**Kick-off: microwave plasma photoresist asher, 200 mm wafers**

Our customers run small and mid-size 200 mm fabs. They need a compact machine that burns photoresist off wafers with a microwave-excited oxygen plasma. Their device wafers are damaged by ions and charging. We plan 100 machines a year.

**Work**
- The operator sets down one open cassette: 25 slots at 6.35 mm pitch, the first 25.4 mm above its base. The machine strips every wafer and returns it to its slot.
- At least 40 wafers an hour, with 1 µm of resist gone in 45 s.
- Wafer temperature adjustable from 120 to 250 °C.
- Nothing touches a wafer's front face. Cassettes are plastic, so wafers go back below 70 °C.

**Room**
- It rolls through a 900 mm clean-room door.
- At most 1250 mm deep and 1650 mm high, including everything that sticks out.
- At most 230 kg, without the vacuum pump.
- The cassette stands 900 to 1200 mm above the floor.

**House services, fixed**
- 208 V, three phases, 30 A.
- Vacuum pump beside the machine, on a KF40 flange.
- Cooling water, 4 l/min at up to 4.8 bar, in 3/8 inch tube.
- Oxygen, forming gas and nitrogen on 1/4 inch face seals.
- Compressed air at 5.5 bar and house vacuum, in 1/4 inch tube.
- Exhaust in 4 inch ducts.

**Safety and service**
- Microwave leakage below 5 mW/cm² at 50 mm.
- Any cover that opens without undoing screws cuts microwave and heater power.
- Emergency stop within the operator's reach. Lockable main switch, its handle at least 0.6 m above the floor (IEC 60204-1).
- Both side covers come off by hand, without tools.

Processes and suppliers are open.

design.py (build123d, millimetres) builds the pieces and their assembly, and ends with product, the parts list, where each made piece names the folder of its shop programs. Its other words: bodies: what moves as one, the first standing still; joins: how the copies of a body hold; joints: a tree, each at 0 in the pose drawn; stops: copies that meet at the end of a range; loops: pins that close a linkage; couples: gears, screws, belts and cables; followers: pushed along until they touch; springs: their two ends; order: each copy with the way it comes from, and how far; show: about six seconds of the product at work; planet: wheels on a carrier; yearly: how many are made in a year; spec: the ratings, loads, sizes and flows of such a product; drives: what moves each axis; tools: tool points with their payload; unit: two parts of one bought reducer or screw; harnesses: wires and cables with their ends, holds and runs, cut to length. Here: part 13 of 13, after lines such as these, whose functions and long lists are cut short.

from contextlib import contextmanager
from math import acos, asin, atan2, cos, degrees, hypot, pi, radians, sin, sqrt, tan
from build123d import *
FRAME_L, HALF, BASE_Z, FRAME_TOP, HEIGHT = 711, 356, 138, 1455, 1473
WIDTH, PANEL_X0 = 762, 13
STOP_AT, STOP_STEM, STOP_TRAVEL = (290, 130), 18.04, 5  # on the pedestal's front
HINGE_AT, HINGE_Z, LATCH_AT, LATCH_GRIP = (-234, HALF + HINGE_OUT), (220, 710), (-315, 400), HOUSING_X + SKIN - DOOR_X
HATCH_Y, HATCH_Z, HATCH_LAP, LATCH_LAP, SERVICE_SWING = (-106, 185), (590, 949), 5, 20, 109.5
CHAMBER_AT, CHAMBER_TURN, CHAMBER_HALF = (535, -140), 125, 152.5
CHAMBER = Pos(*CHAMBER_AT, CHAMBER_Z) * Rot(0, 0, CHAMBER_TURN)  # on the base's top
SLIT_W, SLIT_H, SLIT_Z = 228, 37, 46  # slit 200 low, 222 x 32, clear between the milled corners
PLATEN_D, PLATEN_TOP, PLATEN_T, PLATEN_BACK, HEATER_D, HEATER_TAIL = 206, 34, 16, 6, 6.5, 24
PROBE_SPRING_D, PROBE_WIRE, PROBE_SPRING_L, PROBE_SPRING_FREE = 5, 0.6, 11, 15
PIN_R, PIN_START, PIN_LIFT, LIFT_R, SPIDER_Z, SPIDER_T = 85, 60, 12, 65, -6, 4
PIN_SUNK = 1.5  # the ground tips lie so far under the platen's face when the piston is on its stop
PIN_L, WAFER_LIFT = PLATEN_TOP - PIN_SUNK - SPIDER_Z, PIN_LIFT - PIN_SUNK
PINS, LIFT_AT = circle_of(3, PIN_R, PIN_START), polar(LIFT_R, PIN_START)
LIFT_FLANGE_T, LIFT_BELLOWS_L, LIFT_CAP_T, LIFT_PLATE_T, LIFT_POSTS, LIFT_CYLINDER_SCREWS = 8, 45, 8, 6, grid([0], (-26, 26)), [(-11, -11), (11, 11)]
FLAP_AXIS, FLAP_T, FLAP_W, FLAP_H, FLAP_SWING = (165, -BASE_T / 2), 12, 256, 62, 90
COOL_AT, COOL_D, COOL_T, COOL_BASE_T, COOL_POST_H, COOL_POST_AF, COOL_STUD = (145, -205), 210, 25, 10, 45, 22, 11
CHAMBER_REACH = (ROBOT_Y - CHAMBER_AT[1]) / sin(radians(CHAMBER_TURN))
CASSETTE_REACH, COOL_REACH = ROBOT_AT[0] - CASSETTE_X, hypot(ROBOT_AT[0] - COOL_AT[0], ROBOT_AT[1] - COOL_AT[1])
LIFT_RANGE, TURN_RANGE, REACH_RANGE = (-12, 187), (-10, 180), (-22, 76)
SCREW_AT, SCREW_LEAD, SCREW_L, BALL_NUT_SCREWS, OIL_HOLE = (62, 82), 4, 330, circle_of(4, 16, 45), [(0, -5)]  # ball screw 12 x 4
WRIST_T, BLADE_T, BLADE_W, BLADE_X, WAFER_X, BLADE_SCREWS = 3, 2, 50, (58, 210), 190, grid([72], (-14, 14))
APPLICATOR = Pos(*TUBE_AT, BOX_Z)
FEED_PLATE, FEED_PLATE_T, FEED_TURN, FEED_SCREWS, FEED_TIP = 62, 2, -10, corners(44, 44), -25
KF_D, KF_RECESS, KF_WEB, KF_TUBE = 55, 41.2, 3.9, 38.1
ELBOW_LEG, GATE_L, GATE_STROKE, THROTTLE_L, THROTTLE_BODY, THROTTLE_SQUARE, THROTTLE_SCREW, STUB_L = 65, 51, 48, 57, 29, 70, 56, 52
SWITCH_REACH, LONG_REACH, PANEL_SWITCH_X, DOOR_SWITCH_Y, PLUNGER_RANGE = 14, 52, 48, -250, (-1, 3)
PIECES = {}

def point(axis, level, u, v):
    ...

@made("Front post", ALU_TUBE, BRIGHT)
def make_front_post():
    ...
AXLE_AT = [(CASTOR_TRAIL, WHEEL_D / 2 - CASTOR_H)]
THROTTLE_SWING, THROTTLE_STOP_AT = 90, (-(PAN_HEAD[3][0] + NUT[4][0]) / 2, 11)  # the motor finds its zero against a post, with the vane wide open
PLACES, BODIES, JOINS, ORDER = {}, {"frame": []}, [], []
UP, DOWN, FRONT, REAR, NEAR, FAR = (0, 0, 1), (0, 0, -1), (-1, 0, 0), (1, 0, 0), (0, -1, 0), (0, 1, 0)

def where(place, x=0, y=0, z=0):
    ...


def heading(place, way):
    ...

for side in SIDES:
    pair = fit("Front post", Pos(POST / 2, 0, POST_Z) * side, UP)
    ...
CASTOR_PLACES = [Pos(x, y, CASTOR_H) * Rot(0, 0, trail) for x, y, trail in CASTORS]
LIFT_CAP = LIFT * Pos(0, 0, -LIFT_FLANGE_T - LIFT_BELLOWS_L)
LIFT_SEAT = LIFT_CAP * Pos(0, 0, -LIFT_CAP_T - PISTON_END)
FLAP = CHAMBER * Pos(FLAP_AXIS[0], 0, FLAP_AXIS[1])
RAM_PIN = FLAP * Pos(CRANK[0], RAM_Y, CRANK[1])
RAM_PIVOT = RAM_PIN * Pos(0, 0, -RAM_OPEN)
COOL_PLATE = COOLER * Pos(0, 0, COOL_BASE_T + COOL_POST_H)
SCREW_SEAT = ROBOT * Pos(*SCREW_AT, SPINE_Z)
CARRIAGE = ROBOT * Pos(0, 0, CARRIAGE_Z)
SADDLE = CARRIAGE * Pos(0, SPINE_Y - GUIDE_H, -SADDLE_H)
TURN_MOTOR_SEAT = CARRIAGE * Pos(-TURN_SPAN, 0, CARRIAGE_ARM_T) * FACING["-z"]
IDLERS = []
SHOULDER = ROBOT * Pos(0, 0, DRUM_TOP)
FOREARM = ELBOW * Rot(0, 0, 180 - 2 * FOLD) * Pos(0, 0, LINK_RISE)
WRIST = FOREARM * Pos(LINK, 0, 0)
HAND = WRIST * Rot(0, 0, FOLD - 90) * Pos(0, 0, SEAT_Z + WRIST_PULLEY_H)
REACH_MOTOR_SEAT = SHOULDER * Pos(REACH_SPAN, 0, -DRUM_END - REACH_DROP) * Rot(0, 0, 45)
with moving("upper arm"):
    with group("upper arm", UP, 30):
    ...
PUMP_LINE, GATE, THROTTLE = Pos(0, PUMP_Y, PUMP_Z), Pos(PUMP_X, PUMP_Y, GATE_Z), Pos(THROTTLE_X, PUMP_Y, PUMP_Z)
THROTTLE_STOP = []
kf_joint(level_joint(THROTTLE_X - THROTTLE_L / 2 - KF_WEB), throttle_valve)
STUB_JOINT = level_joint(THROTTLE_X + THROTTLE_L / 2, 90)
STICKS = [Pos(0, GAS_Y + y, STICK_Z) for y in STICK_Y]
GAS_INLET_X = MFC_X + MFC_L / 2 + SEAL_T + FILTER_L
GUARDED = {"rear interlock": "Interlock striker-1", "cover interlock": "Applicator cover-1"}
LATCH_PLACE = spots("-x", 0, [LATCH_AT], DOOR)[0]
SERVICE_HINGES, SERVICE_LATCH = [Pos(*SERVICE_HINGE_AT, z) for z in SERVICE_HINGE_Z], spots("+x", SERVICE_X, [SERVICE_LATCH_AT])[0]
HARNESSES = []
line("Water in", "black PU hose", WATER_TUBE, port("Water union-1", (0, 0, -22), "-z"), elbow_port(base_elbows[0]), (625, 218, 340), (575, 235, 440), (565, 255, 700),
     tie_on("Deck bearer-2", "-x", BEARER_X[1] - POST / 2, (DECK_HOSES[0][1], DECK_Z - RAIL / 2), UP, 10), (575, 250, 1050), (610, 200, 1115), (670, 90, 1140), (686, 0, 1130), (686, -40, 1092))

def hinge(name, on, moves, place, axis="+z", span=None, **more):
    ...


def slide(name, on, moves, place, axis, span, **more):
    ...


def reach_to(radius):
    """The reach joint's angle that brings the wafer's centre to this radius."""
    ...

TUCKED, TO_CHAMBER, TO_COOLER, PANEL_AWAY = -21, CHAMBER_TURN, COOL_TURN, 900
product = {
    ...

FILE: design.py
    "pieces": PIECES,
    "bodies": BODIES,
    "joins": JOINS,
    "joints": [
        slide("robot lift", "frame", "carriage", SADDLE, "+z", LIFT_RANGE),
        hinge("lift screw", "frame", "lift screw", SCREW_SEAT),
        hinge("robot turn", "carriage", "drum", CARRIAGE, "+z", TURN_RANGE),
        hinge("turn rotor", "carriage", "turn rotor", TURN_MOTOR_SEAT, "-z"),
        hinge("robot reach", "drum", "upper arm", SHOULDER, "+z", REACH_RANGE),
        hinge("reach rotor", "drum", "reach rotor", REACH_MOTOR_SEAT),
        hinge("elbow", "upper arm", "forearm", FOREARM),
        hinge("wrist", "forearm", "hand", WRIST),
        *[hinge(name, link, name, axle) for name, link, axle in IDLERS],
        hinge("chamber door", "frame", "chamber door", FLAP, "+y", [0, FLAP_SWING]),
        hinge("door cylinder", "frame", "door cylinder", RAM_PIVOT, "+y"),
        slide("door piston", "door cylinder", "door piston", RAM_PIN, "-z", [-0.5, 50]),
        slide("lift pins", "frame", "pins", LIFT_SEAT, "+z", [0, PIN_LIFT]),
        slide("wafer", "frame", "wafer", PLACES["Wafer"][0], "+z", [0, WAFER_LIFT], loose=True),  # it lies on the platen until the pins take it up
        slide("gate valve", "frame", "gate", GATE, "-x", [0, GATE_STROKE]),
        hinge("throttle", "frame", "throttle", THROTTLE, "+z", [0, THROTTLE_SWING]),
        hinge("front door", "frame", "front door", Pos(*HINGE_AT, HINGE_Z[0]), "-z", [0, 212], after={"latch": 90}, holds_by="hand", lifts_off=True),
        hinge("latch", "front door", "latch", LATCH_PLACE, "+z", [0, 90], holds_by=["Latch body-1", "Latch plug-1"]),
        hinge("service door", "frame", "service door", SERVICE_HINGES[0], "+z", [0, SERVICE_SWING], after={"service latch": 90}, holds_by="hand", lifts_off=True),
        hinge("service latch", "service door", "service latch", SERVICE_LATCH, "+z", [0, 90], holds_by=["Latch body-2", "Latch plug-2"]),
        hinge("key switch", "frame", "key switch", PLACES["Key barrel"][0], "-z", [0, 90], holds_by=["Key switch-1", "Key barrel-1"]),
        hinge("main switch", "frame", "main switch", PLACES["Main switch handle"][0], "+z", [0, 90], holds_by=["Main switch-1", "Main switch handle-1"]),
        slide("stop button", "frame", "stop button", PLACES["Stop button head"][0], "-z", [0, STOP_TRAVEL], holds_by=["Stop button-1", "Stop button head-1"]),
        *[slide(name, "frame", name, place, "+z", PLUNGER_RANGE) for name, place in zip(GUARDED, PLACES["Interlock plunger"])],
        *[slide(name, "frame", name, place, "-y", [0, PANEL_AWAY], loose=True) for name, place in zip(("right panel", "left panel"), PLACES["Side panel"])],  # they hang on two pins, and four magnets keep them there
        *[hinge(f"swivel {k}", "frame", f"fork {k}", place) for k, place in enumerate(CASTOR_PLACES, 1)],
        *[hinge(f"wheel {k}", f"fork {k}", f"wheel {k}", place * Pos(*point("y", 0, *AXLE_AT[0])), "+y") for k, place in enumerate(CASTOR_PLACES, 1)],
    ],
    "loops": [{"between": ["door piston", "chamber door"], "at": where(RAM_PIN), "axis": heading(RAM_PIN, "+y")}],
    "couples": [
        {"follows": "lift screw", "drive": "robot lift", "ratio": -360 / SCREW_LEAD, "between": ["Ball screw-1", "Ball nut-1"], "unit": True},
        {"follows": "turn rotor", "drive": "robot turn", "between": ["Turn pinion-1", "Turn pulley-1"], "belt": "Turn belt-1"},
        {"follows": "reach rotor", "drive": "robot reach", "between": ["Reach pinion-1", "Reach pulley-1"], "belt": "Reach belt-1"},
        {"follows": "elbow", "drive": "robot reach", "ratio": -2, "between": ["Elbow pulley-1", "Shoulder pulley-1"], "belt": "Arm belt-1", "planet": True},
        {"follows": "wrist", "drive": "elbow", "ratio": -0.5, "between": ["Wrist pulley-1", "Forearm pulley-1"], "belt": "Arm belt-2", "planet": True},
        *[{"follows": f"idler {k}", "drive": joint, "between": [f"Idler roller-{k}", f"{joint.title()} pulley-1"], "belt": f"Arm belt-{n}", "crossed": True}  # they run on the belt's back
          for n, joint in enumerate(("elbow", "wrist"), 1) for k in (2 * n - 1, 2 * n)],
    ],
    "followers": [{"joint": name, "between": [f"Interlock plunger-{k}", cover], "toward": 1} for k, (name, cover) in enumerate(GUARDED.items(), 1)],
    "springs": [
        {"copy": "Lift bellows-1", "from": ["pins", where(LIFT_CAP)], "to": ["frame", where(LIFT_CAP, z=LIFT_BELLOWS_L)]},
        *[{"copy": f"Probe spring-{k}", "from": ["frame", where(place)], "to": ["frame", where(place, z=PROBE_SPRING_L)]} for k, place in enumerate(PLACES["Probe spring"], 1)],
    ],
    "stops": [
        {"joint": "robot lift", "at": LIFT_RANGE[0], "between": ["Robot saddle-1", "Low bumper-1"]},
        {"joint": "robot lift", "at": LIFT_RANGE[1], "between": ["High bumper-1", "Deck-1"]},
        {"joint": "throttle", "at": THROTTLE_SWING, "between": THROTTLE_STOP},
        *[{"joint": joint, "at": at, "between": [dog, f"Stop buffer-{2 * k + n}"]}
          for k, (joint, span, dog) in enumerate((("robot turn", TURN_RANGE, "Stop pin-1"), ("robot reach", REACH_RANGE, "Upper arm-1"))) for n, at in enumerate(span, 1)],
        {"joint": "chamber door", "at": 0, "between": ["Chamber door-1", "Chamber body-1"]},
        {"joint": "front door", "at": 0, "between": ["Door buffer-1", "Housing side right-1"]},
        {"joint": "service door", "at": 0, "between": ["Door buffer-3", "Rear lower cover-1"]},
    ],
    # Steppers are rated at 60% of their holding torque, cylinders at 5.5 bar.
    "drives": [
        {"joint": "robot lift", "by": ["Lift motor-1", "Lift motor rotor-1"], "rated": 600, "peak": 1200, "speed": 60, "brake": True},
        {"joint": "robot turn", "by": ["Turn motor-1", "Turn motor rotor-1"], "rated": 4, "peak": 6.5, "speed": 180},
        {"joint": "robot reach", "by": ["Reach motor-1", "Reach motor rotor-1"], "rated": 1.3, "peak": 2, "speed": 180},
        {"joint": "chamber door", "by": ["Door cylinder-1", "Door piston-1"], "rated": 5.6, "peak": 6.7, "speed": 150},  # at the ends of the swing, where the crank gives least
        {"joint": "lift pins", "by": ["Lift cylinder-1", "Lift piston-1"], "rated": 130, "peak": 170, "speed": 25},
        {"joint": "gate valve", "by": ["Gate valve-1", "Valve gate-1"], "rated": 250, "peak": 400, "speed": 80},
        {"joint": "throttle", "by": ["Throttle motor-1", "Throttle motor rotor-1"], "rated": 0.072, "peak": 0.12, "speed": 180},
    ],
    "tools": [
        {"on": "Blade-1", "at": where(HAND, WAFER_X, 0, WRIST_T + BLADE_T), "payload_kg": 0.1},
        {"on": "Lift pin-1", "at": where(CHAMBER, *PINS[0], PLATEN_TOP - PIN_SUNK), "payload_kg": 0.1},
    ],
    "harnesses": HARNESSES,
    "order": ORDER,
    "show": [
        {"move": {"right panel": PANEL_AWAY, "robot lift": 120}, "seconds": 1},
        {"move": {"robot reach": reach_to(CASSETTE_REACH)}, "seconds": 0.6},
        {"move": {"robot lift": 124}, "seconds": 0.2},
        {"move": {"robot reach": TUCKED, "lift pins": PIN_SUNK}, "seconds": 0.6},
        {"move": {"robot lift": -3, "robot turn": TO_CHAMBER, "chamber door": FLAP_SWING, "lift pins": PIN_LIFT, "wafer": WAFER_LIFT}, "seconds": 1},
        {"move": {"robot reach": reach_to(CHAMBER_REACH)}, "seconds": 0.6},
        {"move": {"robot reach": TUCKED}, "seconds": 0.6},
        {"move": {"chamber door": 0, "lift pins": PIN_SUNK, "wafer": 0, "robot turn": TO_COOLER}, "seconds": 0.6},
        {"move": {"lift pins": 0, "gate valve": GATE_STROKE, "throttle": 60, "robot reach": reach_to(COOL_REACH)}, "seconds": 0.7},
        {"move": {"right panel": 0, "robot reach": TUCKED}, "seconds": 0.6},
        {"light": True, "seconds": 0.4},
    ],
    "spec": {
        "grams": 180000,
        "size": [None, WIDTH, HEIGHT],
        "volts": 208, "watts": 4600, "wafer": 200, "mbar": 0.7, "range_c": [100, 300], "meets": ["O2 plasma"],
        "hot": {"Platen heater-1": 400},
        "flows": [
            *[{"of": "water", "bar": 4.8, "bore": 5, **{mouth: where(place, 27, 0, 22) for mouth, place in zip(("in", "out"), PLACES["Water elbow"][k:])}} for k in (0, 2, 4)],
            {"of": "oxygen", "bar": 1, "bore": 3, "in": where(APPLICATOR, z=FEED_TIP + 3), "out": where(STUB_JOINT, z=STUB_L - 3), "open": {"gate valve": GATE_STROKE, "throttle": THROTTLE_SWING}, "shut": {"gate valve": 0}},
        ],
        "loads": [{"in": "Cooling plate-1", "bar": 4.8}, {"on": "Blade-1", "newtons": 1, "way": DOWN, "at": where(HAND, WAFER_X, 0, WRIST_T + BLADE_T)}, {"on": "Cassette nest-1", "newtons": 25, "way": DOWN}],
        "vacuum": ["Chamber body-1", "Chamber base-1", "Chamber lid-1", "Chamber door-1", "Lamp window-1", "Plasma tube-1", "Riser-1", "Inlet block-1", "Throttle body-1"],
        "wetted": ["Manifold link-1", "Manifold link-2", "Manifold tube-1", "Vent link-1", "Vent link-2", "Outlet tube-1", "Feed tube-1"],
        "mates": [
            ["Pump stub-1", "KF40 flange", where(STUB_JOINT, z=KF_WEB / 2 + STUB_L), REAR],
            ["Throttle body-1", "KF40 flange", where(THROTTLE, THROTTLE_L / 2), REAR],
            *[[f"Gas filter-{k}", "face seal 1/4 female", where(stick, GAS_INLET_X), REAR] for k, stick in enumerate(STICKS, 1)],
            ["Chamber body-1", "slit 200 low", where(CHAMBER, CHAMBER_HALF, 0, SLIT_Z), heading(CHAMBER, "+x")],
            ["Platen-1", "wafer chuck 200", where(CHAMBER, z=PLATEN_TOP), UP],
            ["Cooling plate-1", "wafer chuck 200", where(COOL_PLATE, z=COOL_T), UP],
        ],
    },
}
